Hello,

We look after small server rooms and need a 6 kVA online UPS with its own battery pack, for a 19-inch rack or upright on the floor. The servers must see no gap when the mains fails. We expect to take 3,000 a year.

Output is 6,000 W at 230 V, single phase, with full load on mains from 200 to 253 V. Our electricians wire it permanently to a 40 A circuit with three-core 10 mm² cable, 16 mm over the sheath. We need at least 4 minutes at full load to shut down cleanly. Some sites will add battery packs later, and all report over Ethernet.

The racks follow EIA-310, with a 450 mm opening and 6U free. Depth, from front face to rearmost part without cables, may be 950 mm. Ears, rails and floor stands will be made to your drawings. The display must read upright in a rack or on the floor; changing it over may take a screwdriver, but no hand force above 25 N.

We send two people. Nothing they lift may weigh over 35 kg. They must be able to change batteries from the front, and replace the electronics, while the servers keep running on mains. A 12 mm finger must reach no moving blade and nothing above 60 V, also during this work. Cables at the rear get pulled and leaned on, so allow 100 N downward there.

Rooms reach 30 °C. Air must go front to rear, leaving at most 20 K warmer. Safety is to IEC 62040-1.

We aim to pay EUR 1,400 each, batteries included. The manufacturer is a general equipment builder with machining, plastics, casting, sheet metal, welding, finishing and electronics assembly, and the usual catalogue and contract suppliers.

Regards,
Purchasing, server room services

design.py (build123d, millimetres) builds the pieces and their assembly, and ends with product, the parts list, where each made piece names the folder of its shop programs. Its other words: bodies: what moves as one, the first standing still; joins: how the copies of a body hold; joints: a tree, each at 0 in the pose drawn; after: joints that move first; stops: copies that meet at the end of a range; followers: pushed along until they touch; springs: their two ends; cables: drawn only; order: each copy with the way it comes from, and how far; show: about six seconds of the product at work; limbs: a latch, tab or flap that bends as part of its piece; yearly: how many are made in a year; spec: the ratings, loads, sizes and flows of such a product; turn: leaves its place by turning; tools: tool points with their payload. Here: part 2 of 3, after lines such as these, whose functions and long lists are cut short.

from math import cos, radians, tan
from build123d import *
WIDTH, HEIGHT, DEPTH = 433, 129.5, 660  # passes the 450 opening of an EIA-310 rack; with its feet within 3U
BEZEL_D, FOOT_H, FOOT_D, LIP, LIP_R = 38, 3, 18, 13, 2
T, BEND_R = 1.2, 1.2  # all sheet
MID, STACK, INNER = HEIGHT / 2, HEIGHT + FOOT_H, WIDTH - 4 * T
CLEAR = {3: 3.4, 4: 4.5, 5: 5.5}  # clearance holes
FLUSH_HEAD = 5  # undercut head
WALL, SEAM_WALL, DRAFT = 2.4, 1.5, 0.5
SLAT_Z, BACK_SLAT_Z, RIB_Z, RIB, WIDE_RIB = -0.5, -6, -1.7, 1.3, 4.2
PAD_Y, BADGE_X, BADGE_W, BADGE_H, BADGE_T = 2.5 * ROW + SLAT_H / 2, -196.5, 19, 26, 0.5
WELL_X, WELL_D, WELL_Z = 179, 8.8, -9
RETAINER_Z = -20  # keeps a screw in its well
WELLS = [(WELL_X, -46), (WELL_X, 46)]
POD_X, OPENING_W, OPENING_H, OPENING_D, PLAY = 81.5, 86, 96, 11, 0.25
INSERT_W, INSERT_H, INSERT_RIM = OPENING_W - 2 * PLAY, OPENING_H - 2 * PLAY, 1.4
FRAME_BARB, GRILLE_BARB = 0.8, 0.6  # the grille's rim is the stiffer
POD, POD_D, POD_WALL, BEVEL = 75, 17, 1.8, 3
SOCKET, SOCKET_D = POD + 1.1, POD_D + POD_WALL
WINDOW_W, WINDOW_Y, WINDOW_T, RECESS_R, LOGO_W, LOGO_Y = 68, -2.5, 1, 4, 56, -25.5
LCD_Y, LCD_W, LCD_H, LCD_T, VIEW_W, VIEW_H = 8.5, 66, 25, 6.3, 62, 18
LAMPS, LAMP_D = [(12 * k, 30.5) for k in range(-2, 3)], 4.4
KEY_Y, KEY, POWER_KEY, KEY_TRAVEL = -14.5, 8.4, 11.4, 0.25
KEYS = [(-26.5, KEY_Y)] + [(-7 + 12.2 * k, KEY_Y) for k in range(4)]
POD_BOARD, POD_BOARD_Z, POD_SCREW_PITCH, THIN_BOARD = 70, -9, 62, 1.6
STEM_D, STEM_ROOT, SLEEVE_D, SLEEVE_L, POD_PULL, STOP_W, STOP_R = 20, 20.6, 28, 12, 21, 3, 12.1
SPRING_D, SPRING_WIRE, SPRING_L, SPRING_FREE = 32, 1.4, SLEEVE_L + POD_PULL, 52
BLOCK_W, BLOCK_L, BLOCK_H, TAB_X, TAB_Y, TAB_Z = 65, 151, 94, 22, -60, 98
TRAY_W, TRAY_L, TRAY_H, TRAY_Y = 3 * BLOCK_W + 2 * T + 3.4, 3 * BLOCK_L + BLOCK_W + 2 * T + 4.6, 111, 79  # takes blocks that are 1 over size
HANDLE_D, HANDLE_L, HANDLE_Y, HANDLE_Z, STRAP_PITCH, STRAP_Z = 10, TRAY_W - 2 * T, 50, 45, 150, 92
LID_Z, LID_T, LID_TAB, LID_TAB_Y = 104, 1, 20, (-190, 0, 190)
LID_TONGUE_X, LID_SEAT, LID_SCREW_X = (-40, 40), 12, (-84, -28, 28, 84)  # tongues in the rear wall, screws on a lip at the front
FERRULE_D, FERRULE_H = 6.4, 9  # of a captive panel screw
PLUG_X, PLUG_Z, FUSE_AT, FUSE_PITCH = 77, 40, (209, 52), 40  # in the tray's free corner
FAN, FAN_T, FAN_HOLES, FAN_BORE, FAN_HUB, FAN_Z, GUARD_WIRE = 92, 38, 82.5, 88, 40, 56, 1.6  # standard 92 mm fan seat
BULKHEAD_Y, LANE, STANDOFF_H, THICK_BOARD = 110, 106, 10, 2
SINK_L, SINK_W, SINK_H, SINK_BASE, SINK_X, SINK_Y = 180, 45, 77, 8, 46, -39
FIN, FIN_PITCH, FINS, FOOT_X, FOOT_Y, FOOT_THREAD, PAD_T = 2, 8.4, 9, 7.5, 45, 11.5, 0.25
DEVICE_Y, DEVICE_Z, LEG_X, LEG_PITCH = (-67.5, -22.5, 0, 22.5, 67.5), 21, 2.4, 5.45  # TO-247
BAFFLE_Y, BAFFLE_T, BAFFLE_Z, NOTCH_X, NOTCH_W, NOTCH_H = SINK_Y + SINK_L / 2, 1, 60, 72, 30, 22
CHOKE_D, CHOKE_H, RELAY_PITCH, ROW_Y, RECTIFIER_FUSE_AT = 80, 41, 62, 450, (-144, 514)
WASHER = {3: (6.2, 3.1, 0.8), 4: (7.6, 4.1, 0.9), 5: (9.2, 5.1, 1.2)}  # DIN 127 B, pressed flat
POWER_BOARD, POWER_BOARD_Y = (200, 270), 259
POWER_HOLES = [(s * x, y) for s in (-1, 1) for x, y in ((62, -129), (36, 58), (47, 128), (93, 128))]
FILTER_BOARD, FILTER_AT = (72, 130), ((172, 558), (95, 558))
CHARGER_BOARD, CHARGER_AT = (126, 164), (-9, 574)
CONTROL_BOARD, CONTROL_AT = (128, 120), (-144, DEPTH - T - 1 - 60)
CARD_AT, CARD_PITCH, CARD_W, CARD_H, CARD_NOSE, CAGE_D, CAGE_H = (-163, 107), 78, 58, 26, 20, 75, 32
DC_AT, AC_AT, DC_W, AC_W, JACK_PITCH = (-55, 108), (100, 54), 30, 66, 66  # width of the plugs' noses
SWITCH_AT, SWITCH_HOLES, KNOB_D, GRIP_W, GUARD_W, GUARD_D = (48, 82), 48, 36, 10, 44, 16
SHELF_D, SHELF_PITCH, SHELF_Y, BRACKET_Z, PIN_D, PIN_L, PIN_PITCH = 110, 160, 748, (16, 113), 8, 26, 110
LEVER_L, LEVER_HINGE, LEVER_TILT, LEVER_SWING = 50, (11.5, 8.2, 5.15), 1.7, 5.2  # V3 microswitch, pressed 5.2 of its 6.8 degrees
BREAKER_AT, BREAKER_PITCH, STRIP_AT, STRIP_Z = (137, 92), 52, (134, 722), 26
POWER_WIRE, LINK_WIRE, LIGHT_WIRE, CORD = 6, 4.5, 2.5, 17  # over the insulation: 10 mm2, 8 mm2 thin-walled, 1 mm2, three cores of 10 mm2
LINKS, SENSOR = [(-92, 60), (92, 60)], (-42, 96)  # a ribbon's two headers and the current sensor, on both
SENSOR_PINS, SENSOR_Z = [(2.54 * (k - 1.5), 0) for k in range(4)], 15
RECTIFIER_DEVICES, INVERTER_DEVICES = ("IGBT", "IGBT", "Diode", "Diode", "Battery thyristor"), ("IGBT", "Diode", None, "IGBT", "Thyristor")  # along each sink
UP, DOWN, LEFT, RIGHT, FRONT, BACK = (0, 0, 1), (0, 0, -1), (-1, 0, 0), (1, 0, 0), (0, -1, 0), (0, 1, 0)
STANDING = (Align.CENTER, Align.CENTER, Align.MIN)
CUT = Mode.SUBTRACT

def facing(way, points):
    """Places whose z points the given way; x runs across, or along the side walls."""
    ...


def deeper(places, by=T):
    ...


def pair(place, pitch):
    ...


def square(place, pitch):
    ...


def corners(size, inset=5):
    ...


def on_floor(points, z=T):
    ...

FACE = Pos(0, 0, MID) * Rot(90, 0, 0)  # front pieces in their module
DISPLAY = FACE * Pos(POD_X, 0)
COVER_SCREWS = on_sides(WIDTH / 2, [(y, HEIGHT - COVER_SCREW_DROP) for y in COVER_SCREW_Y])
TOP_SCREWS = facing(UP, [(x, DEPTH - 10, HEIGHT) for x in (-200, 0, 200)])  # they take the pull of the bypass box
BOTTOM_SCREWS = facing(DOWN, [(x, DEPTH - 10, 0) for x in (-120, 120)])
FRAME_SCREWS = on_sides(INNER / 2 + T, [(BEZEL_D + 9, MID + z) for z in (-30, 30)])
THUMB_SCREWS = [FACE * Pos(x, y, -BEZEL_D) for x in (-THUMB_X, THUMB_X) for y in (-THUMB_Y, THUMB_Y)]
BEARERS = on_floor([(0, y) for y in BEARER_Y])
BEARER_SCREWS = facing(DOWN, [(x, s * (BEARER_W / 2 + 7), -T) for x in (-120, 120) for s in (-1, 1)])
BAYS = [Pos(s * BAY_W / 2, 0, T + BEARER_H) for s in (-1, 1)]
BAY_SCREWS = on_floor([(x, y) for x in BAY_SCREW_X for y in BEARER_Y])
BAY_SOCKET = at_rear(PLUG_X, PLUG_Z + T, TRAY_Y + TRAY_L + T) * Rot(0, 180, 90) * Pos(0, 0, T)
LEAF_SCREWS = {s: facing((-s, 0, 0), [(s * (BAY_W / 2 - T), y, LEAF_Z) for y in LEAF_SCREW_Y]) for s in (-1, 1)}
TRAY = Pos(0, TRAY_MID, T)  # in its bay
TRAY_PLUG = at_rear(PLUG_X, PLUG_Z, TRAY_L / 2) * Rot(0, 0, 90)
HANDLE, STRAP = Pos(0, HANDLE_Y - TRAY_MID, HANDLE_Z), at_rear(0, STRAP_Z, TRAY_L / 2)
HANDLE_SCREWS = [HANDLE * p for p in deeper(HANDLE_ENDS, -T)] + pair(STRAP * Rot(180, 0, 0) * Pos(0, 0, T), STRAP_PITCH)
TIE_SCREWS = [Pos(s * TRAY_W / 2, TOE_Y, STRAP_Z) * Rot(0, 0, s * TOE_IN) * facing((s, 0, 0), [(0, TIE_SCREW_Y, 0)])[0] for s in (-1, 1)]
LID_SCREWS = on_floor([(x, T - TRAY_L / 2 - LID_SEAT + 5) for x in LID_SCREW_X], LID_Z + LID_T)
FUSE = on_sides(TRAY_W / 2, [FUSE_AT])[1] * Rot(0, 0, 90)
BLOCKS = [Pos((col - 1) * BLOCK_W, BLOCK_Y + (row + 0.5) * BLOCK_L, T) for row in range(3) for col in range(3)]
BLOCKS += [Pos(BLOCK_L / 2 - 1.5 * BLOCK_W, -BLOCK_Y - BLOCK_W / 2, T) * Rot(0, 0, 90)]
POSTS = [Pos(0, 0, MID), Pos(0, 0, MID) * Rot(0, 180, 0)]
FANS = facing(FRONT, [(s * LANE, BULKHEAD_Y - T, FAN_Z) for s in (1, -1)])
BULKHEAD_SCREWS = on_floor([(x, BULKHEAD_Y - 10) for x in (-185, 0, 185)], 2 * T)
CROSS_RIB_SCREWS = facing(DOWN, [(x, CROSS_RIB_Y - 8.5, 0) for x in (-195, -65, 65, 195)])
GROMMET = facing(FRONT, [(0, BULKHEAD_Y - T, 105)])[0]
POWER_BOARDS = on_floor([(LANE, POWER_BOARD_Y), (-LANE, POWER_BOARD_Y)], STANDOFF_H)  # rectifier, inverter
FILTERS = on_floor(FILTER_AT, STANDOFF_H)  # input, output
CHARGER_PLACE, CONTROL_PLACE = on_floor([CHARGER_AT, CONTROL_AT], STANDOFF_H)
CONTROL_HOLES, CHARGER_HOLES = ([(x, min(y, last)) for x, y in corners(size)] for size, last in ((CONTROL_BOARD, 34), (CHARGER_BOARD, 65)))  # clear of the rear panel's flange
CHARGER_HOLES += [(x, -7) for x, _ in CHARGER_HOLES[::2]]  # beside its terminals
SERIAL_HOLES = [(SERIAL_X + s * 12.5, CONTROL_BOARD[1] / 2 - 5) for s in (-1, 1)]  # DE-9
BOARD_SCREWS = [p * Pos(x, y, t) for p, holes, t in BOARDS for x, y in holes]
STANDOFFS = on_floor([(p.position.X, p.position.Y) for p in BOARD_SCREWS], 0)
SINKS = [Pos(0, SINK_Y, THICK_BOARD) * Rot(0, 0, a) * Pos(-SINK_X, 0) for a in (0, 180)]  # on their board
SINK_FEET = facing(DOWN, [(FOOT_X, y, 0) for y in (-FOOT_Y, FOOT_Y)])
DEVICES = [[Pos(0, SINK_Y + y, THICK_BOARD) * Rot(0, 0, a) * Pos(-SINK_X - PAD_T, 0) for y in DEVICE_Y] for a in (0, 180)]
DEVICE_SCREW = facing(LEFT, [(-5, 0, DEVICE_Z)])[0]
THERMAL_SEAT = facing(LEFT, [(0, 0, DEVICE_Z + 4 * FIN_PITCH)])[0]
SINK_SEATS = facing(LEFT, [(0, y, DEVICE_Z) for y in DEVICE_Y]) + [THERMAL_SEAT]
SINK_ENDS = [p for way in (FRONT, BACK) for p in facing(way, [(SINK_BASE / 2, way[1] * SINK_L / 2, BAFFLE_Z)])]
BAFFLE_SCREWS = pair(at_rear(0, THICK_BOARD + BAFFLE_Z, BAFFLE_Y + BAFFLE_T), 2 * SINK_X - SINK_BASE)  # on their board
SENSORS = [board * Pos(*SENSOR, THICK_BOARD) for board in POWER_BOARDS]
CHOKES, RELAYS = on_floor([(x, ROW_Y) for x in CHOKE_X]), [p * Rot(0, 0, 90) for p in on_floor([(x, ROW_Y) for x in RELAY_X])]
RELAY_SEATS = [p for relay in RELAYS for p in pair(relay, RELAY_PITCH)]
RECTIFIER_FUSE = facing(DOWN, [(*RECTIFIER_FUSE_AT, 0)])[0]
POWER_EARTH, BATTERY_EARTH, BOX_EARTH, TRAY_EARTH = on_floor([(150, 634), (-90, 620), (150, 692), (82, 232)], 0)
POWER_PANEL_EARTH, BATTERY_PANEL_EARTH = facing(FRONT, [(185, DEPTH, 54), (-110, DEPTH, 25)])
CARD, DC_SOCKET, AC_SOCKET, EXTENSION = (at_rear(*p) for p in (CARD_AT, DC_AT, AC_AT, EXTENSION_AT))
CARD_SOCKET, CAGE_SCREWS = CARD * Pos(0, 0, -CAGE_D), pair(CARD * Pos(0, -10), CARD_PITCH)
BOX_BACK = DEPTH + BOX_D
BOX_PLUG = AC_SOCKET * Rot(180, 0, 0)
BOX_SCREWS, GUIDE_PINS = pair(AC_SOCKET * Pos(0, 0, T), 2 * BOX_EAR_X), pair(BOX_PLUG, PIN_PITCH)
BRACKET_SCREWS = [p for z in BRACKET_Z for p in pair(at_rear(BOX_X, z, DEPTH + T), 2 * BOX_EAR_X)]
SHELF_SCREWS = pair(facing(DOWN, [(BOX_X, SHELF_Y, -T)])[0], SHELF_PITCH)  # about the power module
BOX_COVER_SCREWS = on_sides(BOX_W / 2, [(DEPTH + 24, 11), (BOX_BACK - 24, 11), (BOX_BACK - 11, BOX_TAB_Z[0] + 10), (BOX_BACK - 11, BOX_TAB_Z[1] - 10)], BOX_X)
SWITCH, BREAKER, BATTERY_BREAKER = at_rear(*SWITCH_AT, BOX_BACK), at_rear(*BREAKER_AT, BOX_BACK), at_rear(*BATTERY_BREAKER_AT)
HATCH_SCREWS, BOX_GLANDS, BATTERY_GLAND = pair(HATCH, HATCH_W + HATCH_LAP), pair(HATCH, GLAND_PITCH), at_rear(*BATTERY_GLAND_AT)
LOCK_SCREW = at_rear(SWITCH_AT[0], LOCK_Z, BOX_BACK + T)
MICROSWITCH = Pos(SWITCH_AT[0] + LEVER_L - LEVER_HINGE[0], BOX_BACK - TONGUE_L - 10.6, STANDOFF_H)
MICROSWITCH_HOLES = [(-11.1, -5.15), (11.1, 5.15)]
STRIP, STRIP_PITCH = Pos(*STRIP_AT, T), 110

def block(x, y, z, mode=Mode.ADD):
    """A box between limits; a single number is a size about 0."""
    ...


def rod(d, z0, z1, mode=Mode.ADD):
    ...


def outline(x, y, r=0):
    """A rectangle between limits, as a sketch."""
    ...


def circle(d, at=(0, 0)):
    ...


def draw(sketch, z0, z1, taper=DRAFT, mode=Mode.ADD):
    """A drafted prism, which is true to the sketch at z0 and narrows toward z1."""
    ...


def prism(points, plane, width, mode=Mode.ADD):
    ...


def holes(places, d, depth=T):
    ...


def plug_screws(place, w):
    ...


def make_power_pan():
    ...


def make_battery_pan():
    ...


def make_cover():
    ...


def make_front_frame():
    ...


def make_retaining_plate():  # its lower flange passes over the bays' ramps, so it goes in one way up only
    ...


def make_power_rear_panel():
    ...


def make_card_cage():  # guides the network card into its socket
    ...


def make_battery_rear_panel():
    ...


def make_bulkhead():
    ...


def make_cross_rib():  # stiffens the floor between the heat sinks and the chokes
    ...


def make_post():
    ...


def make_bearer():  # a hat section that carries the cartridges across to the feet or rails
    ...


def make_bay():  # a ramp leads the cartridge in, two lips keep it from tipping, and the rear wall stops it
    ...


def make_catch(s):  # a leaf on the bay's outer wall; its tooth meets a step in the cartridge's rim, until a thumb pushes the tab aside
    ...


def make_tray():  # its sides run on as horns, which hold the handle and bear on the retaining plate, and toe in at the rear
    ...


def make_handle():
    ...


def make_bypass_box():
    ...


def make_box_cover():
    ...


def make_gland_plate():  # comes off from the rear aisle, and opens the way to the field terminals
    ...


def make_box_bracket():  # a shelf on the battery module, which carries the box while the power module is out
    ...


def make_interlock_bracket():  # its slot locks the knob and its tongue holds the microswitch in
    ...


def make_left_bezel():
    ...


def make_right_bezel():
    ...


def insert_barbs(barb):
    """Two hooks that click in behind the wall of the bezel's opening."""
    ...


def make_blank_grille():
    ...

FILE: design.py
# Display

def make_display_frame():
    floor = -SOCKET_D - 2
    with BuildPart() as part:
        draw(outline(INSERT_W, INSERT_H), -OPENING_D, RIB_Z)
        with BuildSketch(Plane.XY.offset(RIB_Z)):
            Rectangle(OPENING_W - 2 * BEVEL + 2, OPENING_H - 2 * BEVEL)
        with BuildSketch():
            Rectangle(SOCKET + 1.2, SOCKET + 1.2)
        loft()
        draw(outline(INSERT_W - 2 * INSERT_RIM, INSERT_H - 2 * INSERT_RIM), -OPENING_D, RIB_Z - INSERT_RIM, mode=CUT)
        draw(outline(SOCKET + 2 * SEAM_WALL, SOCKET + 2 * SEAM_WALL), RIB_Z - INSERT_RIM, floor)
        draw(outline(SOCKET + 0.3, SOCKET + 0.3, 0.5), 0, -SOCKET_D, mode=CUT)
        draw(circle(SLEEVE_D), floor, floor - SLEEVE_L)  # guides the stem, centres the spring and stops the pull
        draw(circle(STEM_ROOT + 0.5), -SOCKET_D, floor - SLEEVE_L, mode=CUT)
        quarter = (-STOP_W / 2 - 0.05, SLEEVE_D)  # the stem's rib swings through this, and no further
        draw(circle(2 * STOP_R + 1) & outline(quarter, quarter), -SOCKET_D, floor - SLEEVE_L, mode=CUT)
        insert_barbs(FRAME_BARB)
    return part.part


def key_outline(k, grow=0):
    """Power, up, down, enter and escape; the two arrow keys are square on the sides that face each other."""
    size = KEY + grow
    if k in (1, 2):
        return outline(size, size, 1.5) + outline((0, size / 2) if k == 1 else (-size / 2, 0), size)
    return outline(size, size, 1.5) if k else circle(POWER_KEY + grow)

def make_pod_shell():
    with BuildPart() as part:
        draw(outline(POD + 0.3, POD + 0.3, 1), -POD_D, 0)
        draw(outline(POD + 0.3 - 2 * POD_WALL, POD + 0.3 - 2 * POD_WALL), -POD_D, -WALL, mode=CUT)
        draw(outline(WINDOW_W, (WINDOW_Y, POD), RECESS_R), 0, -WINDOW_T, 0, CUT)
        draw(outline(LOGO_W, (-POD, LOGO_Y), RECESS_R), 0, -0.6, 0, CUT)
        block(VIEW_W, (LCD_Y - VIEW_H / 2, LCD_Y + VIEW_H / 2), (-WALL, 0), CUT)
        holes(on_floor(LAMPS, 0), LAMP_D + 0.3, WALL)
        for k, at in enumerate(KEYS):
            draw(Pos(at) * key_outline(k, 0.6), 0, -WALL, 0, CUT)
        for p in square(Pos(), POD_SCREW_PITCH):
            draw(p * circle(5), -WALL, POD_BOARD_Z)
        holes(square(Pos(0, 0, POD_BOARD_Z) * Rot(180, 0, 0), POD_SCREW_PITCH), 1.75, 6.9)
    return part.part


POD_SCREWS = square(Pos(0, 0, POD_BOARD_Z - THIN_BOARD - 1.6) * Rot(180, 0, 0), POD_SCREW_PITCH)
RING_Z = -SOCKET_D - 2 - SPRING_L


def make_pod_back():
    with BuildPart() as part:
        draw(outline(POD + 0.3, POD + 0.3, 1), -POD_D, -SOCKET_D, 0)
        for p in square(Pos(), POD_SCREW_PITCH):
            draw(p * circle(7.6), -POD_D, POD_BOARD_Z - THIN_BOARD)
            draw(p * circle(4.9), -SOCKET_D, POD_BOARD_Z - THIN_BOARD - 1.6, mode=CUT)
        holes(POD_SCREWS, 2.5, 1.6)
        draw(circle(STEM_ROOT), -SOCKET_D, RING_Z - 4)
        draw(outline((0, STOP_R), STOP_W), -SOCKET_D, RING_Z)  # ends the turn, and seats the ring
        draw(circle(STEM_D - 3.4), -POD_D, RING_Z - 4, mode=CUT)  # for the cable
    return part.part


def make_window():
    with BuildPart() as part:
        draw(outline(WINDOW_W - 2, (WINDOW_Y + 1, POD), RECESS_R - 1) & outline(POD, POD - 0.4), 0, -WINDOW_T, 0)
    return part.part


def make_badge():
    with BuildPart() as part:
        block(BADGE_W, BADGE_H, (-BADGE_T, 0))
    return part.part


def make_light_guide():
    with BuildPart() as part:
        block(LAMPS[-1][0] * 2 + LAMP_D + 2, 6.4, (-WALL - 2, -WALL))
        for x, _ in LAMPS:
            draw(circle(LAMP_D, (x, 0)), -WALL, -WINDOW_T - 0.1, 1)
            draw(circle(LAMP_D - 1, (x, 0)), -WALL - 2, POD_BOARD_Z + 2, 1)
        for x in (-18, 18):  # legs stand on the board
            draw(circle(2.6, (x, 0)), -WALL - 2, POD_BOARD_Z, 1)
    return part.part


TACT_H, TACT_HEAD, TACT_NECK = 7.3, 2.4, 4.3
KEY_SKIRT = POD_BOARD_Z + TACT_NECK + 0.4
TACT_PINS = [(x, y) for x in (-3.25, 3.25) for y in (-2.25, 2.25)]


def key_cap(k):
    with BuildPart() as part:
        draw(key_outline(k), KEY_SKIRT, 0.5, 1)
        fillet(part.faces().sort_by(Axis.Z)[-1].edges(), 0.6)
        draw(key_outline(k, 2), KEY_SKIRT, KEY_SKIRT + 1)  # keeps the key behind the face
        draw(key_outline(k, -2), KEY_SKIRT, -1.2, 1, CUT)
        draw(outline(4.4, 4.4, 1), -1.2, KEY_SKIRT + 0.4)
        block(TACT_HEAD - 0.04, TACT_HEAD - 0.04, (KEY_SKIRT, POD_BOARD_Z + TACT_H), CUT)  # grips the switch's square head
    return part.part


def make_power_key():
    return key_cap(0)


def make_arrow_key():
    return key_cap(1)


def make_menu_key():
    return key_cap(3)


def make_pod_spring():
    with BuildPart() as part:
        rod(SPRING_D, 0, SPRING_L)
        rod(SPRING_D - 2 * SPRING_WIRE, 0, SPRING_L, CUT)
    return part.part

# Heat sinks, films and boards

def sink_section():
    with BuildSketch() as section:
        add(outline((0, SINK_BASE), (4, SINK_H)))  # set back at the foot, for creepage to the transistors' pads
        add(outline((FOOT_X - 4, FOOT_X + 4), (0, DEVICE_Z - FIN_PITCH / 2)))
        for k in range(FINS):
            z = DEVICE_Z + (k - 1.5) * FIN_PITCH
            add(outline((1, SINK_W), (z - FIN / 2, z + FIN / 2), 0.8))
    return section.sketch


def make_heat_sink():
    with BuildPart() as part:
        extrude(Plane.XZ * sink_section(), SINK_L / 2, both=True)
        holes(SINK_SEATS, 3, SINK_BASE)
        holes(SINK_FEET + SINK_ENDS, 3, FOOT_THREAD)
    return part.part


def make_thermal_pad():
    with BuildPart() as part:
        block((-PAD_T, 0), SINK_L - 10, (4, 32))
        holes(facing(LEFT, [(-PAD_T, y, DEVICE_Z) for y in DEVICE_Y]), 3.2, PAD_T)
    return part.part


def make_air_baffle():  # shuts the way round a pair of sinks, so that both fans feed one chamber and all air passes the fins
    sheet, top = (BAFFLE_Y, BAFFLE_Y + BAFFLE_T), HEIGHT - T - 1 - STANDOFF_H
    with BuildPart() as part:
        block(2 * LANE - 1, sheet, (THICK_BOARD + 3, top))
        block(2 * (SINK_X - SINK_BASE - 1), sheet, (0, THICK_BOARD + SINK_H), CUT)
        for s in (-1, 1):  # for the wires, and for the ribbon's header
            block((s * (NOTCH_X - NOTCH_W / 2), s * (NOTCH_X + NOTCH_W / 2)), sheet, (top - NOTCH_H, top), CUT)
            block((s * (LINKS[1][0] - 7), s * LANE), sheet, (0, NOTCH_H), CUT)
        holes(BAFFLE_SCREWS, CLEAR[3], BAFFLE_T)
    return part.part


def make_insulating_film():
    with BuildPart() as part:
        block(*POWER_BOARD, (0, 0.5))
        holes(on_floor(POWER_HOLES, 0.5), 5, 0.5)
    return part.part


def make_tray_lid():  # tongues hold it at the rear and screws at the front, so only a tool opens it
    end = TRAY_L / 2 - T
    with BuildPart() as part:
        block(TRAY_W - 2 * T - 0.4, (0.5 - end - LID_SEAT, end - 0.5), (0, LID_T))
        with Locations(*[(0, y) for y in LID_TAB_Y]):
            block(TRAY_W, LID_TAB, (0, LID_T))
        with Locations(*[(x, end) for x in LID_TONGUE_X]):
            block(LID_TAB, (-2, T), (0, LID_T))
        holes([Pos(0, 0, -LID_Z) * p for p in LID_SCREWS], CLEAR[3], LID_T)
    return part.part


def bare_board(size, thick, fixings, d=3.2):
    with BuildPart() as part:
        draw(outline(*size, 2), 0, thick, 0)
        holes(on_floor(fixings, thick), d, thick)
    return part.part


def legs(kind):
    return [(-LEG_X, k * LEG_PITCH) for k in ((-1, 1) if kind == "Diode" else (-1, 0, 1))]


def power_board(kinds):
    with BuildPart() as part:
        add(bare_board(POWER_BOARD, THICK_BOARD, POWER_HOLES))
        holes([sink * foot * Rot(180, 0, 0) for sink in SINKS for foot in SINK_FEET], 3.2, THICK_BOARD)
        holes([p * Pos(leg) for row in DEVICES for p, kind in zip(row, kinds) if kind for leg in legs(kind)], 1.6, THICK_BOARD)
        holes([Pos(SENSOR) * p for p in on_floor(SENSOR_PINS, THICK_BOARD)], 1, THICK_BOARD)
    return part.part


def make_rectifier_board():
    return power_board(RECTIFIER_DEVICES)


def make_inverter_board():
    return power_board(INVERTER_DEVICES)


def make_filter_board():
    return bare_board(FILTER_BOARD, THIN_BOARD, corners(FILTER_BOARD))


def make_charger_board():
    return bare_board(CHARGER_BOARD, THIN_BOARD, CHARGER_HOLES)


def make_control_board():
    return bare_board(CONTROL_BOARD, THIN_BOARD, CONTROL_HOLES + SERIAL_HOLES)


LCD_PINS = [(2.54 * (k - 3.5), LCD_Y + LCD_H / 2 - 2) for k in range(8)]


def make_display_board():
    with BuildPart() as part:
        add(bare_board((POD_BOARD, POD_BOARD), THIN_BOARD, [tuple(p.position)[:2] for p in POD_SCREWS], 2.5))
        holes(on_floor([(x + u, y + v) for x, y in KEYS for u, v in TACT_PINS] + LCD_PINS, THIN_BOARD), 1, THIN_BOARD)
    return part.part


# Bought parts

def cross_recess(top, size, depth):
    for a in (0, 90):
        prism([(-size / 2, top), (size / 2, top), (0, top - depth)], Plane.XZ.rotated((0, 0, a)), size / 5, CUT)


def make_pan_screw(d, length, head, height, point=0):
    with BuildPart() as part:
        rod(head, 0, height)
        fillet(part.edges().sort_by(Axis.Z)[-1], height * 0.55)
        rod(d, point - length, 0)
        if point:
            with Locations((0, 0, -length)):
                Cone(d / 10, d / 2, point, align=STANDING)
        cross_recess(height, head * 0.55, height * 0.7)
    return part.part


def make_flush_screw():
    sink = (FLUSH_HEAD - CLEAR[3]) / 2
    with BuildPart() as part:
        with Locations((0, 0, -sink)):
            Cone(CLEAR[3] / 2, FLUSH_HEAD / 2, sink, align=STANDING)
        rod(3, -5, -sink)
        cross_recess(0, 3, 1.5)
    return part.part


def make_thumb_screw():
    with BuildPart() as part:
        rod(10, FERRULE_H, FERRULE_H + 6)
        rod(4, -5, FERRULE_H)
        cross_recess(FERRULE_H + 6, 5, 2.5)
    return part.part


def make_ferrule():
    with BuildPart() as part:
        rod(9, 0, FERRULE_H)
        rod(FERRULE_D, -T, 0)
        rod(4.6, -T, FERRULE_H, CUT)
    return part.part


def make_tube(outer, bore, length):
    with BuildPart() as part:
        rod(outer, 0, length)
        if bore:
            rod(bore, 0, length, CUT)
    return part.part


def make_nut(flats, bore, height):
    with BuildPart() as part:
        with BuildSketch():
            RegularPolygon(flats / 2, 6, major_radius=False)
            Circle(bore / 2, mode=CUT)
        extrude(amount=height)
    return part.part


def make_push_on_ring():  # its teeth, 0.6 closer when free, are drawn sprung open and flat
    with BuildPart() as part:
        add(make_tube(36, STEM_D - 0.12, 0.5))
        with PolarLocations(STEM_D / 2, 6):
            block(6, 3, (0, 0.5), CUT)
    return part.part


def make_screw_retainer():  # its lip, 3.4 across when free, is drawn sprung open on the thread
    return make_tube(7.5, 3.92, 0.5)


def make_earth_lug():
    with BuildPart() as part:
        rod(10, 0, 1)
        block((-12, 0), 5, (0, 1))
        block((-22, -10), 6, (0, 6))
        rod(5.3, 0, 1, CUT)
    return part.part


def make_battery_block():
    with BuildPart() as part:
        block(BLOCK_W, BLOCK_L, (0, BLOCK_H))
        chamfer(part.edges(), 1)
        with Locations((-TAB_X, TAB_Y), (TAB_X, TAB_Y)):  # 6.35 mm push-on tabs
            block(6.35, (-8, -7), (BLOCK_H, TAB_Z))
            block(6.35, (-8, 0), (TAB_Z - 0.4, TAB_Z + 0.4))
    return part.part


def make_strap():
    with BuildPart() as part:
        block(STRAP_PITCH, 16, (3, 6))
        with Locations(*pair(Pos(), STRAP_PITCH)):
            block(24, 20, (0, 8))
            rod(3, 0, 6, CUT)
    return part.part


def make_guide_pin():
    with BuildPart() as part:
        rod(PIN_D, 0, PIN_L)
        chamfer(part.edges().sort_by(Axis.Z)[-1], 2.5)
        rod(4, -4, 0)
        block(0.8, PIN_D, (PIN_L - 1.2, PIN_L), CUT)  # for a screwdriver
    return part.part


def connector_body(w, depth):
    """Lies behind a panel whose outer face is z = 0."""
    with BuildPart() as part:
        block(w + 24, 20, (-T - 5, -T))
        block(w + 6, 20, (-T - depth, -T))
        holes(deeper(plug_screws(Pos(), w)), 3, 5)
    return part.part


def make_socket(w):
    with BuildPart() as part:
        add(connector_body(w, 28))
        block(w + 0.6, 14.6, (-T - 15, -T), CUT)
        draw(outline(w + 3.6, 17.6), -T, -T - 1.5, 45, CUT)  # funnel
    return part.part


def nose(w, start, tip):
    block(w, 14, (start, tip - 1.5))
    draw(outline(w, 14), tip - 1.5, tip, 45)


def make_plug(w):
    with BuildPart() as part:
        add(connector_body(w, 18))
        nose(w, -T, T + 14)
    return part.part


def make_cable_plug():
    with BuildPart() as part:
        block(DC_W + 8, 22, (-27, 0))
        block(JACK_PITCH + 10, 14, (-3, 0))
        holes(pair(Pos(), JACK_PITCH), CLEAR[3], 3)
        nose(DC_W, 0, T + 14)
    return part.part


def make_gland():
    with BuildPart() as part:
        add(make_nut(30, CORD, 6))
        rod(28, 6, 26)
        fillet(part.edges().group_by(Axis.Z)[-1], 5)
        rod(25, -9, 0)
        rod(CORD, -9, 26, CUT)
    return part.part


def make_grommet():
    with BuildPart() as part:
        rod(25, -T - 2, 2)
        rod(25, -T, 0, CUT)
        rod(20, -T, 0)
        rod(15, -T - 2, 2, CUT)
    return part.part


TOGGLE_Z, TOGGLE_SWING, BREAKER_L = -4, 50, 64
OPEN_TOGGLE, SUNK_TOGGLE = (24, 20), (5, 9)  # width and length; only a tool reaches the sunk one


def make_breaker(toggle, collar):
    with BuildPart() as part:
        block(BREAKER_L, 38, (-T - 44, -T))
        block(29, 29, (-T, collar))
        holes(deeper(pair(Pos(), BREAKER_PITCH)), 3, 6)
        with Locations(Pos(0, 0, TOGGLE_Z) * Rot(90, 0, 0)):
            Cylinder(5.1, toggle[0] + 0.2, mode=CUT)
        for a in (-TOGGLE_SWING / 2, 0, TOGGLE_SWING / 2):
            with Locations(Pos(0, 0, TOGGLE_Z) * Rot(0, a, 0)):
                block(4 if a else 6, toggle[0] + 0.2, (0, 20), CUT)
    return part.part


def make_breaker_toggle(width, length):
    with BuildPart() as part:
        with Locations(Pos(0, 0, TOGGLE_Z) * Rot(0, -TOGGLE_SWING / 2, 0)):
            block(4, width, (0, length))
            Cylinder(5, width, rotation=(90, 0, 0))
    return part.part


def make_cam_switch():
    with BuildPart() as part:
        block(62, 62, (-T - 62, -T))
        holes(deeper(square(Pos(), SWITCH_HOLES)), 3, 6)
        rod(8.1, -T - 24, -T, CUT)
    return part.part


def make_cam_switch_knob():
    with BuildPart() as part:
        rod(KNOB_D, -T, 9)
        draw(outline(GRIP_W, KNOB_D - 2, 3), 9, 31.5, 0)
        rod(8, -T - 24, -T)
    return part.part


def make_microswitch_lever():
    with BuildPart() as part:
        with Locations(Pos(LEVER_HINGE) * Rot(0, 0, -LEVER_TILT)):
            Cylinder(0.7, 8.1)
            block((-LEVER_L, 0), (0.4, 0.9), 4.4)
    return part.part


def make_microswitch():  # V3 size
    with BuildPart() as part:
        block(27.8, 15.9, (0, 10.3))
        block((8.75, 9.25), (-15.95, 0), (2.75, 7.55))  # common
        block((-21.9, 0), (-1.75, -1.25), (2.75, 7.55))  # normally open
        with Locations(LEVER_HINGE):
            block(3, 2, 10.3)
            block(3, (-0.25, 1), 5.5, CUT)
            Cylinder(0.8, 8.3, mode=CUT)
        holes(on_floor(MICROSWITCH_HOLES, 10.3), 3.1, 10.3)
    return part.part


STRIP_POLES = [16 * (k - 2.5) for k in range(6)]  # line, neutral and earth in, then out


def make_terminal_strip():
    with BuildPart() as part:
        block(STRIP_PITCH + 12, 30, (0, 4.5))
        block(98, 30, (0, STRIP_Z + 20))
        for way in (FRONT, BACK):  # each wire's entry, and over it the funnel of its screw
            holes(facing(way, [(x, way[1] * 15, z) for x in STRIP_POLES for z in (STRIP_Z, STRIP_Z + 12)]), POWER_WIRE + 1, 10)
        holes(pair(Pos(0, 0, 4.5), STRIP_PITCH), CLEAR[4], 4.5)
    return part.part


def make_relay():
    with BuildPart() as part:
        block(50, 34, (0, 44))
        block(RELAY_PITCH + 10, 14, (0, 4.5))
        with Locations((-18, -9), (18, -9)):  # the contact's M5 screw terminals
            block(12, 12, (44, 48))
            rod(9.5, 48, 52)
        with Locations((-18, 9), (18, 9)):  # the coil's 6.35 mm tabs
            block(0.8, 6.35, (44, 52))
        holes(pair(Pos(0, 0, 4.5), RELAY_PITCH), CLEAR[4], 4.5)
    return part.part


def make_choke():
    with BuildPart() as part:
        rod(CHOKE_D, 0, CHOKE_H)
        fillet(part.edges().filter_by(GeomType.CIRCLE), 10)
        with Locations((-10, -24), (10, -24)):
            rod(4, CHOKE_H, CHOKE_H + 6)
        rod(CLEAR[5], 0, CHOKE_H, CUT)
    return part.part


def make_fuse():
    with BuildPart() as part:
        block(80, 25, (-T - 30, -T))
        holes(deeper(pair(Pos(), FUSE_PITCH)), 3, 6)
    return part.part


def make_current_sensor():
    with BuildPart() as part:
        block(28, 12, (0, 26))
        block(16, 12, (SENSOR_Z - 4, SENSOR_Z + 4), CUT)
        with Locations(*SENSOR_PINS):
            block(0.6, 0.6, (-THICK_BOARD - 1.5, 0))
    return part.part


def make_thermal_switch():  # TO-220
    with BuildPart() as part:
        block(10, (-13, 3), (0, 1.3))
        block(10, (-13, -4), (0, 4.5))
        rod(CLEAR[3], 0, 1.3, CUT)
    return part.part


def make_power_device(kind):
    with BuildPart() as part:
        block((-5, 0), 15.9, (6.2, DEVICE_Z + 6.2))
        with Locations(*legs(kind)):
            block(0.6, 1.2, (-THICK_BOARD - 1.5, 6.2))
        holes([DEVICE_SCREW], 3.6, 5)
    return part.part


def make_fan_frame():
    with BuildPart() as part:
        for z in (0, FAN_T - 5):
            draw(outline(FAN, FAN, 4), z, z + 5, 0)
        rod(FAN - 0.4, 0, FAN_T)
        rod(FAN_BORE, 0, FAN_T, CUT)
        rod(FAN_HUB, 0, 3)
        with PolarLocations(0, 2):
            block(FAN_BORE + 1, 4, (0, 3))
            block(4, FAN_BORE + 1, (0, 3))
        rod(4.1, 0, 3, CUT)
        holes(square(Pos(0, 0, FAN_T), FAN_HOLES), 4.3, FAN_T)
    return part.part


def make_fan_guard():  # its round wire is drawn square
    with BuildPart() as part:
        with BuildSketch():
            for d in range(FAN - 2, 10, -14):
                Circle(d / 2)
                Circle(d / 2 - GUARD_WIRE, mode=CUT)
            for angle in (45, -45):
                Rectangle(FAN_HOLES * 2 ** 0.5, GUARD_WIRE, rotation=angle)
            with GridLocations(FAN_HOLES, FAN_HOLES, 2, 2):
                Circle(4.2)
                Circle(2.5, mode=CUT)
        extrude(amount=GUARD_WIRE)
    return part.part


def make_fan_rotor():
    with BuildPart() as part:
        with Locations(*[Rot(0, 0, k * 360 / 7) * Pos(30, 0, FAN_T / 2 + 1.5) * Rot(52, 0, 0) for k in range(7)]):
            Box(30, 36, 1.4)
        rod(FAN_BORE - 2, 4, FAN_T - 1, Mode.INTERSECT)
        rod(FAN_HUB, 3.4, FAN_T - 0.5)
        rod(4, 0, 4)
    return part.part

def make_network_card():
    with BuildPart() as part:
        block(CARD_PITCH + 10, 36, (0, 2))
        block(CARD_W, CARD_H, (0.5 - CAGE_D, 0))
        with Locations(Pos(0, 0, -CAGE_D) * Rot(180, 0, 0)):
            nose(CARD_NOSE, -0.5, T + 14)
        block(11.9, 6.8, (-12, 2), CUT)  # RJ45 jack
        block(6.3, (0, 6), (-12, 2), CUT)
        holes(pair(Pos(0, 0, 2), CARD_PITCH), CLEAR[3], 2)
    return part.part


def make_lcd():
    with BuildPart() as part:
        block(LCD_W, (LCD_Y - LCD_H / 2, LCD_Y + LCD_H / 2), (0, LCD_T))
        with Locations(*LCD_PINS):
            rod(0.6, -THIN_BOARD - 1, 0)
    return part.part


def make_tact_switch():
    with BuildPart() as part:
        block(6, 6, (0, 3.5))
        rod(3.6, 2.2, 3.5, CUT)
        with Locations(*TACT_PINS):
            block(0.6, 0.7, (-THIN_BOARD - 1.5, 1.3))
    return part.part


def make_tact_button():
    with BuildPart() as part:
        rod(3.5, 2.2 + KEY_TRAVEL, TACT_NECK)
        block(TACT_HEAD, TACT_HEAD, (TACT_NECK, TACT_H))
    return part.part


# Where the copies stand

LOWER, UPPER = Pos(0, 0, FOOT_H), Pos(0, 0, FOOT_H + STACK)
MODULES = (LOWER, UPPER)
POD_PLACE = UPPER * DISPLAY
POD_BOARD_TOP = POD_PLACE * Pos(0, 0, POD_BOARD_Z)
TRAYS = [LOWER * bay * TRAY for bay in BAYS]
BAY_SOCKETS, TRAY_PLUGS = [LOWER * bay * BAY_SOCKET for bay in BAYS], [tray * TRAY_PLUG for tray in TRAYS]
DC_SOCKETS = BAY_SOCKETS + [LOWER * EXTENSION, UPPER * DC_SOCKET]
ALL_SINKS = [UPPER * board * sink for board in POWER_BOARDS for sink in SINKS]
SINK_DEVICES = [[(kind, UPPER * board * p) for p, kind in zip(row, kinds) if kind] for board, kinds in zip(POWER_BOARDS, (RECTIFIER_DEVICES, INVERTER_DEVICES)) for row in DEVICES]
ALL_DEVICES = [device for row in SINK_DEVICES for device in row]
DEVICE_SEATS = [p * DEVICE_SCREW for _, p in ALL_DEVICES]
EARTHS = {"Battery pan-1": (LOWER * BATTERY_EARTH, 3), "Power pan-1": (UPPER * POWER_EARTH, 1), "Bypass box-1": (UPPER * BOX_EARTH, 1),  # each stud, and the wires that end on it
          "Tray-1": (TRAYS[0] * TRAY_EARTH, 1), "Tray-2": (TRAYS[1] * TRAY_EARTH, 1),
          "Battery rear panel-1": (LOWER * BATTERY_PANEL_EARTH, 3), "Power rear panel-1": (UPPER * POWER_PANEL_EARTH * Rot(0, 0, 90), 3)}
LUGS = [(name, stud * Pos(0, 0, T + n) * Rot(0, 0, -90 * n)) for name, (stud, count) in EARTHS.items() for n in range(count)]
THERMAL_SWITCHES = [sink * THERMAL_SEAT for sink in ALL_SINKS]
FOOT_SEATS, CHOKE_SEATS = [UPPER * p for p in deeper(RELAY_SEATS + pair(STRIP, STRIP_PITCH), -4.5)], [UPPER * p for p in deeper(CHOKES, -CHOKE_H)]
GLANDS = [LOWER * BATTERY_GLAND] + [UPPER * p for p in BOX_GLANDS]
CABLE_PLUG = UPPER * DC_SOCKET * Rot(180, 0, 0)

SCREWS = {  # by their job; the battery module's come first
    "Cover screw": [m * p for m in MODULES for p in COVER_SCREWS + TOP_SCREWS],
    "Panel screw": [m * p for m in MODULES for p in BOTTOM_SCREWS],
    "Frame screw": [m * p for m in MODULES for p in FRAME_SCREWS] + [UPPER * p for p in CAGE_SCREWS],
    "Catch screw": [LOWER * bay * p for bay, s in zip(BAYS, (-1, 1)) for p in LEAF_SCREWS[s]],
    "Bearer screw": [LOWER * bearer * p for bearer in BEARERS for p in BEARER_SCREWS] + [UPPER * p for p in CROSS_RIB_SCREWS],
    "Floor screw": [LOWER * bay * p for bay in BAYS for p in BAY_SCREWS] + [UPPER * p for p in BULKHEAD_SCREWS],
    "Connector screw": [p for c in TRAY_PLUGS + DC_SOCKETS for p in plug_screws(c, DC_W)]
    + [UPPER * p for c, w in ((AC_SOCKET, AC_W), (BOX_PLUG, AC_W), (CARD_SOCKET, CARD_NOSE)) for p in plug_screws(c, w)],
    "Handle screw": [tray * p for tray in TRAYS for p in HANDLE_SCREWS],
    "Tie screw": [tray * p for tray in TRAYS for p in TIE_SCREWS],
    "Lid screw": [tray * p for tray in TRAYS for p in LID_SCREWS],
    "Holder screw": [tray * p for tray in TRAYS for p in pair(FUSE, FUSE_PITCH)] + pair(UPPER * RECTIFIER_FUSE, FUSE_PITCH),
    "Switch screw": pair(LOWER * BATTERY_BREAKER, BREAKER_PITCH) + pair(UPPER * BREAKER, BREAKER_PITCH) + square(UPPER * SWITCH, SWITCH_HOLES),
    "Box cover screw": [UPPER * p for p in BOX_COVER_SCREWS + HATCH_SCREWS],
    "Board screw": [UPPER * p for p in BOARD_SCREWS],
    "Port screw": pair(UPPER * CARD * Pos(0, 0, 2), CARD_PITCH) + pair(UPPER * DC_SOCKET * Pos(0, 0, 3), JACK_PITCH),
    "Baffle screw": [UPPER * board * p for board in POWER_BOARDS for p in BAFFLE_SCREWS],
    "Tab screw": deeper(THERMAL_SWITCHES, -1.3),
    "Sink screw": [sink * Pos(0, 0, -THICK_BOARD) * p for sink in ALL_SINKS for p in SINK_FEET],
    "Device screw": deeper(DEVICE_SEATS, -WASHER[3][2]),
    "Microswitch screw": [UPPER * MICROSWITCH * Pos(x, y, 10.3) for x, y in MICROSWITCH_HOLES],
    "Foot screw": deeper(FOOT_SEATS, -WASHER[4][2]),
    "Bracket screw": [LOWER * p for p in BRACKET_SCREWS] + [UPPER * p for p in SHELF_SCREWS],
    "Bezel screw": [m * FACE * Pos(x, y, WELL_Z) for m in MODULES for x, y in WELLS],
    "Choke screw": deeper(CHOKE_SEATS, -WASHER[5][2]),
    "Fan screw": [UPPER * p * Rot(180, 0, 0) for fan in deeper(FANS) for p in square(fan, FAN_HOLES)],
    "Guard screw": [UPPER * p for fan in deeper(FANS, -FAN_T - GUARD_WIRE) for p in square(fan, FAN_HOLES)],
    "Pod screw": [POD_PLACE * p for p in POD_SCREWS],
    "Thumb screw": [LOWER * p for p in THUMB_SCREWS] + [UPPER * p for p in [LOCK_SCREW] + BOX_SCREWS],
}

if __name__ == "__main__":
    cover, left_bezel, right_bezel, badge, post = make_cover(), make_left_bezel(), make_right_bezel(), make_badge(), make_post()
    bay, tray, lid, battery, sink, pad = make_bay(), make_tray(), make_tray_lid(), make_battery_block(), make_heat_sink(), make_thermal_pad()
    film, filter_board, menu_key, tact, button = make_insulating_film(), make_filter_board(), make_menu_key(), make_tact_switch(), make_tact_button()
    fan, rotor, choke, relay, baffle, arrow_key = make_fan_frame(), make_fan_rotor(), make_choke(), make_relay(), make_air_baffle(), make_arrow_key()
    three_legs, two_legs, dc_socket, dc_plug = make_power_device("IGBT"), make_power_device("Diode"), make_socket(DC_W), make_plug(DC_W)
    standoff, stud, lug, nut = make_tube(4.2, 3, STANDOFF_H), make_tube(5, 0, 12), make_earth_lug(), make_nut(8, 5, 4.7)
    gland, gland_nut, flush, thumb, handle = make_gland(), make_nut(32, 25, 6), make_flush_screw(), make_thumb_screw(), make_handle()
    bearer, fuse, sensor, thermal_switch, ferrule = make_bearer(), make_fuse(), make_current_sensor(), make_thermal_switch(), make_ferrule()
    guard, strap, pin, retainer = make_fan_guard(), make_strap(), make_guide_pin(), make_screw_retainer()
    m3_washer, m4_washer, m5_washer = (make_tube(*size) for size in WASHER.values())
    m3x8, m3x12, m3x16 = (make_pan_screw(3, length, 5.6, 2.4) for length in (8, 12, 16))
    m4x8, m4x35, m5x45 = make_pan_screw(4, 8, 8, 3.1), make_pan_screw(4, 35, 8, 3.1), make_pan_screw(5, 45, 9.5, 3.7)
    fan_screw, pod_screw = make_pan_screw(4.8, 9.5, 9.1, 4, 3.8), make_pan_screw(2.2, 9.5, 4.2, 1.8, 1.8)
    assembly = Compound(children=[
        LOWER * make_battery_pan(),  # Battery pan-1
        UPPER * make_power_pan(),  # Power pan-1
        *[m * cover for m in MODULES],  # Cover
        LOWER * make_retaining_plate(),  # Retaining plate-1
        UPPER * make_front_frame(),  # Front frame-1
        LOWER * make_battery_rear_panel(),  # Battery rear panel-1
        UPPER * make_power_rear_panel(),  # Power rear panel-1
        *[m * FACE * left_bezel for m in MODULES],  # Left bezel
        *[m * FACE * right_bezel for m in MODULES],  # Right bezel
        *[m * FACE * Pos(BADGE_X, 0) * badge for m in MODULES],  # Badge
        LOWER * DISPLAY * make_blank_grille(),  # Blank grille-1
        POD_PLACE * make_display_frame(),  # Display frame-1
        POD_PLACE * make_pod_shell(),  # Pod shell-1
        POD_PLACE * make_pod_back(),  # Pod back-1
        POD_PLACE * make_window(),  # Window-1
        POD_PLACE * Pos(0, LAMPS[0][1]) * make_light_guide(),  # Light guide-1
        POD_PLACE * Pos(KEYS[0]) * make_power_key(),  # Power key-1
        *[POD_PLACE * Pos(at) * Rot(0, 0, a) * arrow_key for at, a in zip(KEYS[1:], (0, 180))],  # Arrow key
        *[POD_PLACE * Pos(at) * menu_key for at in KEYS[3:]],  # Menu key
        POD_BOARD_TOP * Pos(0, 0, -THIN_BOARD) * make_display_board(),  # Display board-1
        POD_BOARD_TOP * make_lcd(),  # LCD-1
        *[POD_BOARD_TOP * Pos(at) * tact for at in KEYS],  # Tact switch
        *[POD_BOARD_TOP * Pos(at) * button for at in KEYS],  # Tact button
        POD_PLACE * Pos(0, 0, RING_Z) * make_pod_spring(),  # Pod spring-1
        POD_PLACE * Pos(0, 0, RING_Z - 0.5) * make_push_on_ring(),  # Push-on ring-1
        *[LOWER * p * post for p in POSTS],  # Post
        *[LOWER * p * bearer for p in BEARERS],  # Bearer
        *[LOWER * p * bay for p in BAYS],  # Bay
        LOWER * BAYS[0] * make_catch(-1),  # Left catch-1
        LOWER * BAYS[1] * make_catch(1),  # Right catch-1
        *[p * tray for p in TRAYS],  # Tray
        *[p * Pos(0, 0, LID_Z) * lid for p in TRAYS],  # Tray lid
        *[p * place * battery for p in TRAYS for place in BLOCKS],  # Battery
        *[p * HANDLE * handle for p in TRAYS],  # Handle
        *[p * STRAP * strap for p in TRAYS],  # Strap handle
        *[p * FUSE * fuse for p in TRAYS],  # Cartridge fuse
        *[p * dc_plug for p in TRAY_PLUGS],  # Tray plug
        *[p * dc_socket for p in DC_SOCKETS],  # DC socket
        CABLE_PLUG * make_cable_plug(),  # Cable plug-1
        LOWER * BATTERY_BREAKER * make_breaker(OPEN_TOGGLE, 2),  # Battery breaker-1
        LOWER * BATTERY_BREAKER * make_breaker_toggle(*OPEN_TOGGLE),  # Battery breaker toggle-1
        UPPER * make_bulkhead(),  # Bulkhead-1
        UPPER * make_cross_rib(),  # Cross rib-1
        UPPER * GROMMET * make_grommet(),  # Grommet-1
        *[UPPER * p * fan for p in FANS],  # Fan
        *[UPPER * p * rotor for p in FANS],  # Fan rotor
        *[UPPER * p * guard for p in deeper(FANS, -FAN_T)],  # Fan guard
        *[UPPER * p * Pos(0, 0, T - STANDOFF_H) * film for p in POWER_BOARDS],  # Insulating film
        UPPER * POWER_BOARDS[0] * make_rectifier_board(),  # Rectifier board-1
        UPPER * POWER_BOARDS[1] * make_inverter_board(),  # Inverter board-1
        *[UPPER * p * filter_board for p in FILTERS],  # Filter board
        UPPER * CHARGER_PLACE * make_charger_board(),  # Charger board-1
        UPPER * CONTROL_PLACE * make_control_board(),  # Control board-1
        *[p * sink for p in ALL_SINKS],  # Heat sink
        *[p * pad for p in ALL_SINKS],  # Thermal pad
        *[UPPER * p * baffle for p in POWER_BOARDS],  # Air baffle
        *[p * three_legs for kind, p in ALL_DEVICES if kind == "IGBT"],  # IGBT
        *[p * two_legs for kind, p in ALL_DEVICES if kind == "Diode"],  # Diode
        *[p * three_legs for kind, p in ALL_DEVICES if kind == "Thyristor"],  # Thyristor
        *[p * three_legs for kind, p in ALL_DEVICES if kind == "Battery thyristor"],  # Battery thyristor
        *[p * thermal_switch for p in THERMAL_SWITCHES],  # Thermal switch
        *[UPPER * p * sensor for p in SENSORS],  # Current sensor
        *[UPPER * p * choke for p in CHOKES],  # Choke
        *[UPPER * p * relay for p in RELAYS[::3]],  # Relay
        *[UPPER * p * relay for p in RELAYS[1:3]],  # Bypass relay
        UPPER * RECTIFIER_FUSE * fuse,  # Rectifier fuse-1
        UPPER * make_card_cage(),  # Card cage-1
        UPPER * CARD_SOCKET * make_socket(CARD_NOSE),  # Card socket-1
        UPPER * CARD * make_network_card(),  # Network card-1
        UPPER * AC_SOCKET * make_socket(AC_W),  # AC socket-1
        UPPER * make_bypass_box(),  # Bypass box-1
        UPPER * make_box_cover(),  # Box cover-1
        UPPER * make_gland_plate(),  # Gland plate-1

        LOWER * make_box_bracket(),  # Box bracket-1
        *[UPPER * p * pin for p in GUIDE_PINS],  # Guide pin
        UPPER * Pos(SWITCH_AT[0], BOX_BACK) * make_interlock_bracket(),  # Interlock bracket-1
        UPPER * BOX_PLUG * make_plug(AC_W),  # AC plug-1
        UPPER * SWITCH * make_cam_switch(),  # Bypass switch-1
        UPPER * SWITCH * make_cam_switch_knob(),  # Bypass knob-1
        UPPER * BREAKER * make_breaker(SUNK_TOGGLE, 6.5),  # Input breaker-1
        UPPER * BREAKER * make_breaker_toggle(*SUNK_TOGGLE),  # Input breaker toggle-1
        UPPER * MICROSWITCH * make_microswitch(),  # Microswitch-1
        UPPER * MICROSWITCH * make_microswitch_lever(),  # Microswitch lever-1
        UPPER * STRIP * make_terminal_strip(),  # Terminal strip-1
        *[p * gland for p in GLANDS],  # Gland
        *[p * gland_nut for p in deeper(GLANDS, T + 6)],  # Gland nut
        *[p * stud for p, _ in EARTHS.values()],  # Earth stud
        *[p * lug for _, p in LUGS],  # Earth lug
        *[p * Pos(0, 0, T + count) * nut for p, count in EARTHS.values()],  # Earth nut
        *[UPPER * p * standoff for p in STANDOFFS + [MICROSWITCH * Pos(x, y, -STANDOFF_H) for x, y in MICROSWITCH_HOLES]],  # Standoff
        *[p * flush for p in SCREWS["Cover screw"]],  # Cover screw
        *[p * flush for p in SCREWS["Panel screw"]],  # Panel screw
        *[p * flush for p in SCREWS["Frame screw"]],  # Frame screw
        *[p * flush for p in SCREWS["Catch screw"]],  # Catch screw
        *[p * flush for p in SCREWS["Bearer screw"]],  # Bearer screw
        *[p * flush for p in SCREWS["Floor screw"]],  # Floor screw
        *[p * flush for p in SCREWS["Connector screw"]],  # Connector screw
        *[p * flush for p in SCREWS["Handle screw"]],  # Handle screw
        *[p * flush for p in SCREWS["Tie screw"]],  # Tie screw
        *[p * flush for p in SCREWS["Holder screw"]],  # Holder screw
        *[p * flush for p in SCREWS["Switch screw"]],  # Switch screw
        *[p * flush for p in SCREWS["Box cover screw"]],  # Box cover screw
        *[p * m3x8 for p in SCREWS["Board screw"]],  # Board screw
        *[p * m3x8 for p in SCREWS["Lid screw"]],  # Lid screw
        *[p * m3x8 for p in SCREWS["Port screw"]],  # Port screw
        *[p * m3x8 for p in SCREWS["Baffle screw"]],  # Baffle screw
        *[p * m3x8 for p in SCREWS["Tab screw"]],  # Tab screw
        *[p * m3x12 for p in SCREWS["Sink screw"]],  # Sink screw
        *[p * m3x12 for p in SCREWS["Device screw"]],  # Device screw
        *[p * m3x16 for p in SCREWS["Microswitch screw"]],  # Microswitch screw
        *[p * m4x8 for p in SCREWS["Foot screw"]],  # Foot screw
        *[p * m4x8 for p in SCREWS["Bracket screw"]],  # Bracket screw
        *[p * m4x35 for p in SCREWS["Bezel screw"]],  # Bezel screw
        *[p * m5x45 for p in SCREWS["Choke screw"]],  # Choke screw
        *[p * fan_screw for p in SCREWS["Fan screw"]],  # Fan screw
        *[p * fan_screw for p in SCREWS["Guard screw"]],  # Guard screw
        *[p * pod_screw for p in SCREWS["Pod screw"]],  # Pod screw
        *[p * thumb for p in SCREWS["Thumb screw"]],  # Thumb screw
        *[p * ferrule for p in SCREWS["Thumb screw"]],  # Ferrule
        *[p * retainer for p in deeper(SCREWS["Bezel screw"], WELL_Z - RETAINER_Z)],  # Screw retainer
        *[p * m3_washer for p in DEVICE_SEATS],  # Device washer
        *[p * m4_washer for p in FOOT_SEATS],  # Foot washer
        *[p * m5_washer for p in CHOKE_SEATS],  # Choke washer
    ])


# Words for the product

def xyz(place):
    return [round(v, 2) for v in place.position]


def way(place, sign=1):
    return [round(sign * v, 3) for v in place.z_axis.direction]


def copies(name, first, last=0):
    return [f"{name}-{k}" for k in range(first, (last or first) + 1)]

def put(names, come_from=UP, travel=140):
    return {"put": [names] if isinstance(names, str) else names, "from": come_from, "travel": travel}


def drive(name, first, last, travel=20):
    """Steps that put screws in, each along its own axis."""
    ways = {}
    for k in range(first, last + 1):
        ways.setdefault(tuple(way(SCREWS[name][k - 1])), []).append(f"{name}-{k}")
    return [put(names, come_from, travel) for come_from, names in ways.items()]


def group(name, *steps):
    return {"group": name, "steps": list(steps)}


def made(material, finish, *names, **more):
    return {name: {"folder": name.lower().replace(" ", "_"), "material": material, "finish": finish, **more} for name in names}


def bought(name, material, finish, grams, **more):
    return {"bought": name, "material": material, "finish": finish, "grams": grams, **more}


def thread(d, pitch, place, length, male=False):
    return {"male": male, "d": d, "pitch": pitch, "from": xyz(place), "to": xyz(place * Pos(0, 0, -length))}


def inserts(places, length):
    return [thread(3, 0.5, p, length) for p in deeper(places)]


def connector(name, w, grams):
    return bought(name, "PBT-GF30 V0", "dark grey plastic", grams, threads=inserts(plug_screws(Pos(), w), 5))


def earth(name):
    """Steps that fit a piece's stud, its lugs and its nut."""
    k, place = list(EARTHS).index(name) + 1, EARTHS[name][0]
    lugs = [f"Earth lug-{n}" for n, (on, _) in enumerate(LUGS, 1) if on == name]
    return [put(f"Earth stud-{k}", way(place, -1), 20), *[put(copy, way(place), 20) for copy in lugs + [f"Earth nut-{k}"]]]


def cartridge(k):
    return group(f"cartridge {k}", {"put": [f"Tray-{k}"]}, *drive("Tie screw", 2 * k - 1, 2 * k), {"put": [f"Tray plug-{k}"], "path": [[0, -25, 0], [0, 0, 120]]}, *drive("Connector screw", 2 * k - 1, 2 * k),
                 *earth(f"Tray-{k}"), put(f"Handle-{k}", FRONT, 20), put(f"Strap handle-{k}", BACK, 30), *drive("Handle screw", 4 * k - 3, 4 * k),
                 put(f"Cartridge fuse-{k}"), *drive("Holder screw", 2 * k - 1, 2 * k), *[put(name) for name in copies("Battery", 10 * k - 9, 10 * k)], put(f"Tray lid-{k}", UP, 20), *drive("Lid screw", 4 * k - 3, 4 * k))


def power_stage(k, board):
    kinds, steps, soldered = [kind for kind, _ in ALL_DEVICES], [], [f"Current sensor-{k}"]
    for n, side in ((2 * k - 1, LEFT), (2 * k, RIGHT)):
        first, last = (sum(map(len, SINK_DEVICES[:m])) for m in (n - 1, n))
        devices = [f"{kinds[m]}-{kinds[:m + 1].count(kinds[m])}" for m in range(first, last)]
        steps.append(group(f"sink {n}", {"put": [f"Heat sink-{n}"]}, put(f"Thermal pad-{n}", side, 10), put(devices + [f"Thermal switch-{n}"], side, 20),
                           put(copies("Device washer", first + 1, last), side, 10), *drive("Device screw", first + 1, last), *drive("Tab screw", n, n)))
        soldered += devices
    steps.append(group(f"stage {k}", {"put": [board]}, put(f"Current sensor-{k}", UP, 10), put(f"@sink {2 * k - 1}"), put(f"@sink {2 * k}"), *drive("Sink screw", 4 * k - 3, 4 * k)))
    return steps, [[name, board, "solder"] for name in soldered]


def front(k, insert):
    return [group(f"left front {k}", {"put": [f"Left bezel-{k}"]}, put(f"Badge-{k}", FRONT, 10)),
            group(f"right front {k}", {"put": [f"Right bezel-{k}"]}, put(insert, FRONT, 70),
                  *drive("Bezel screw", 2 * k - 1, 2 * k, 50), put(copies("Screw retainer", 2 * k - 1, 2 * k), BACK, 30))]
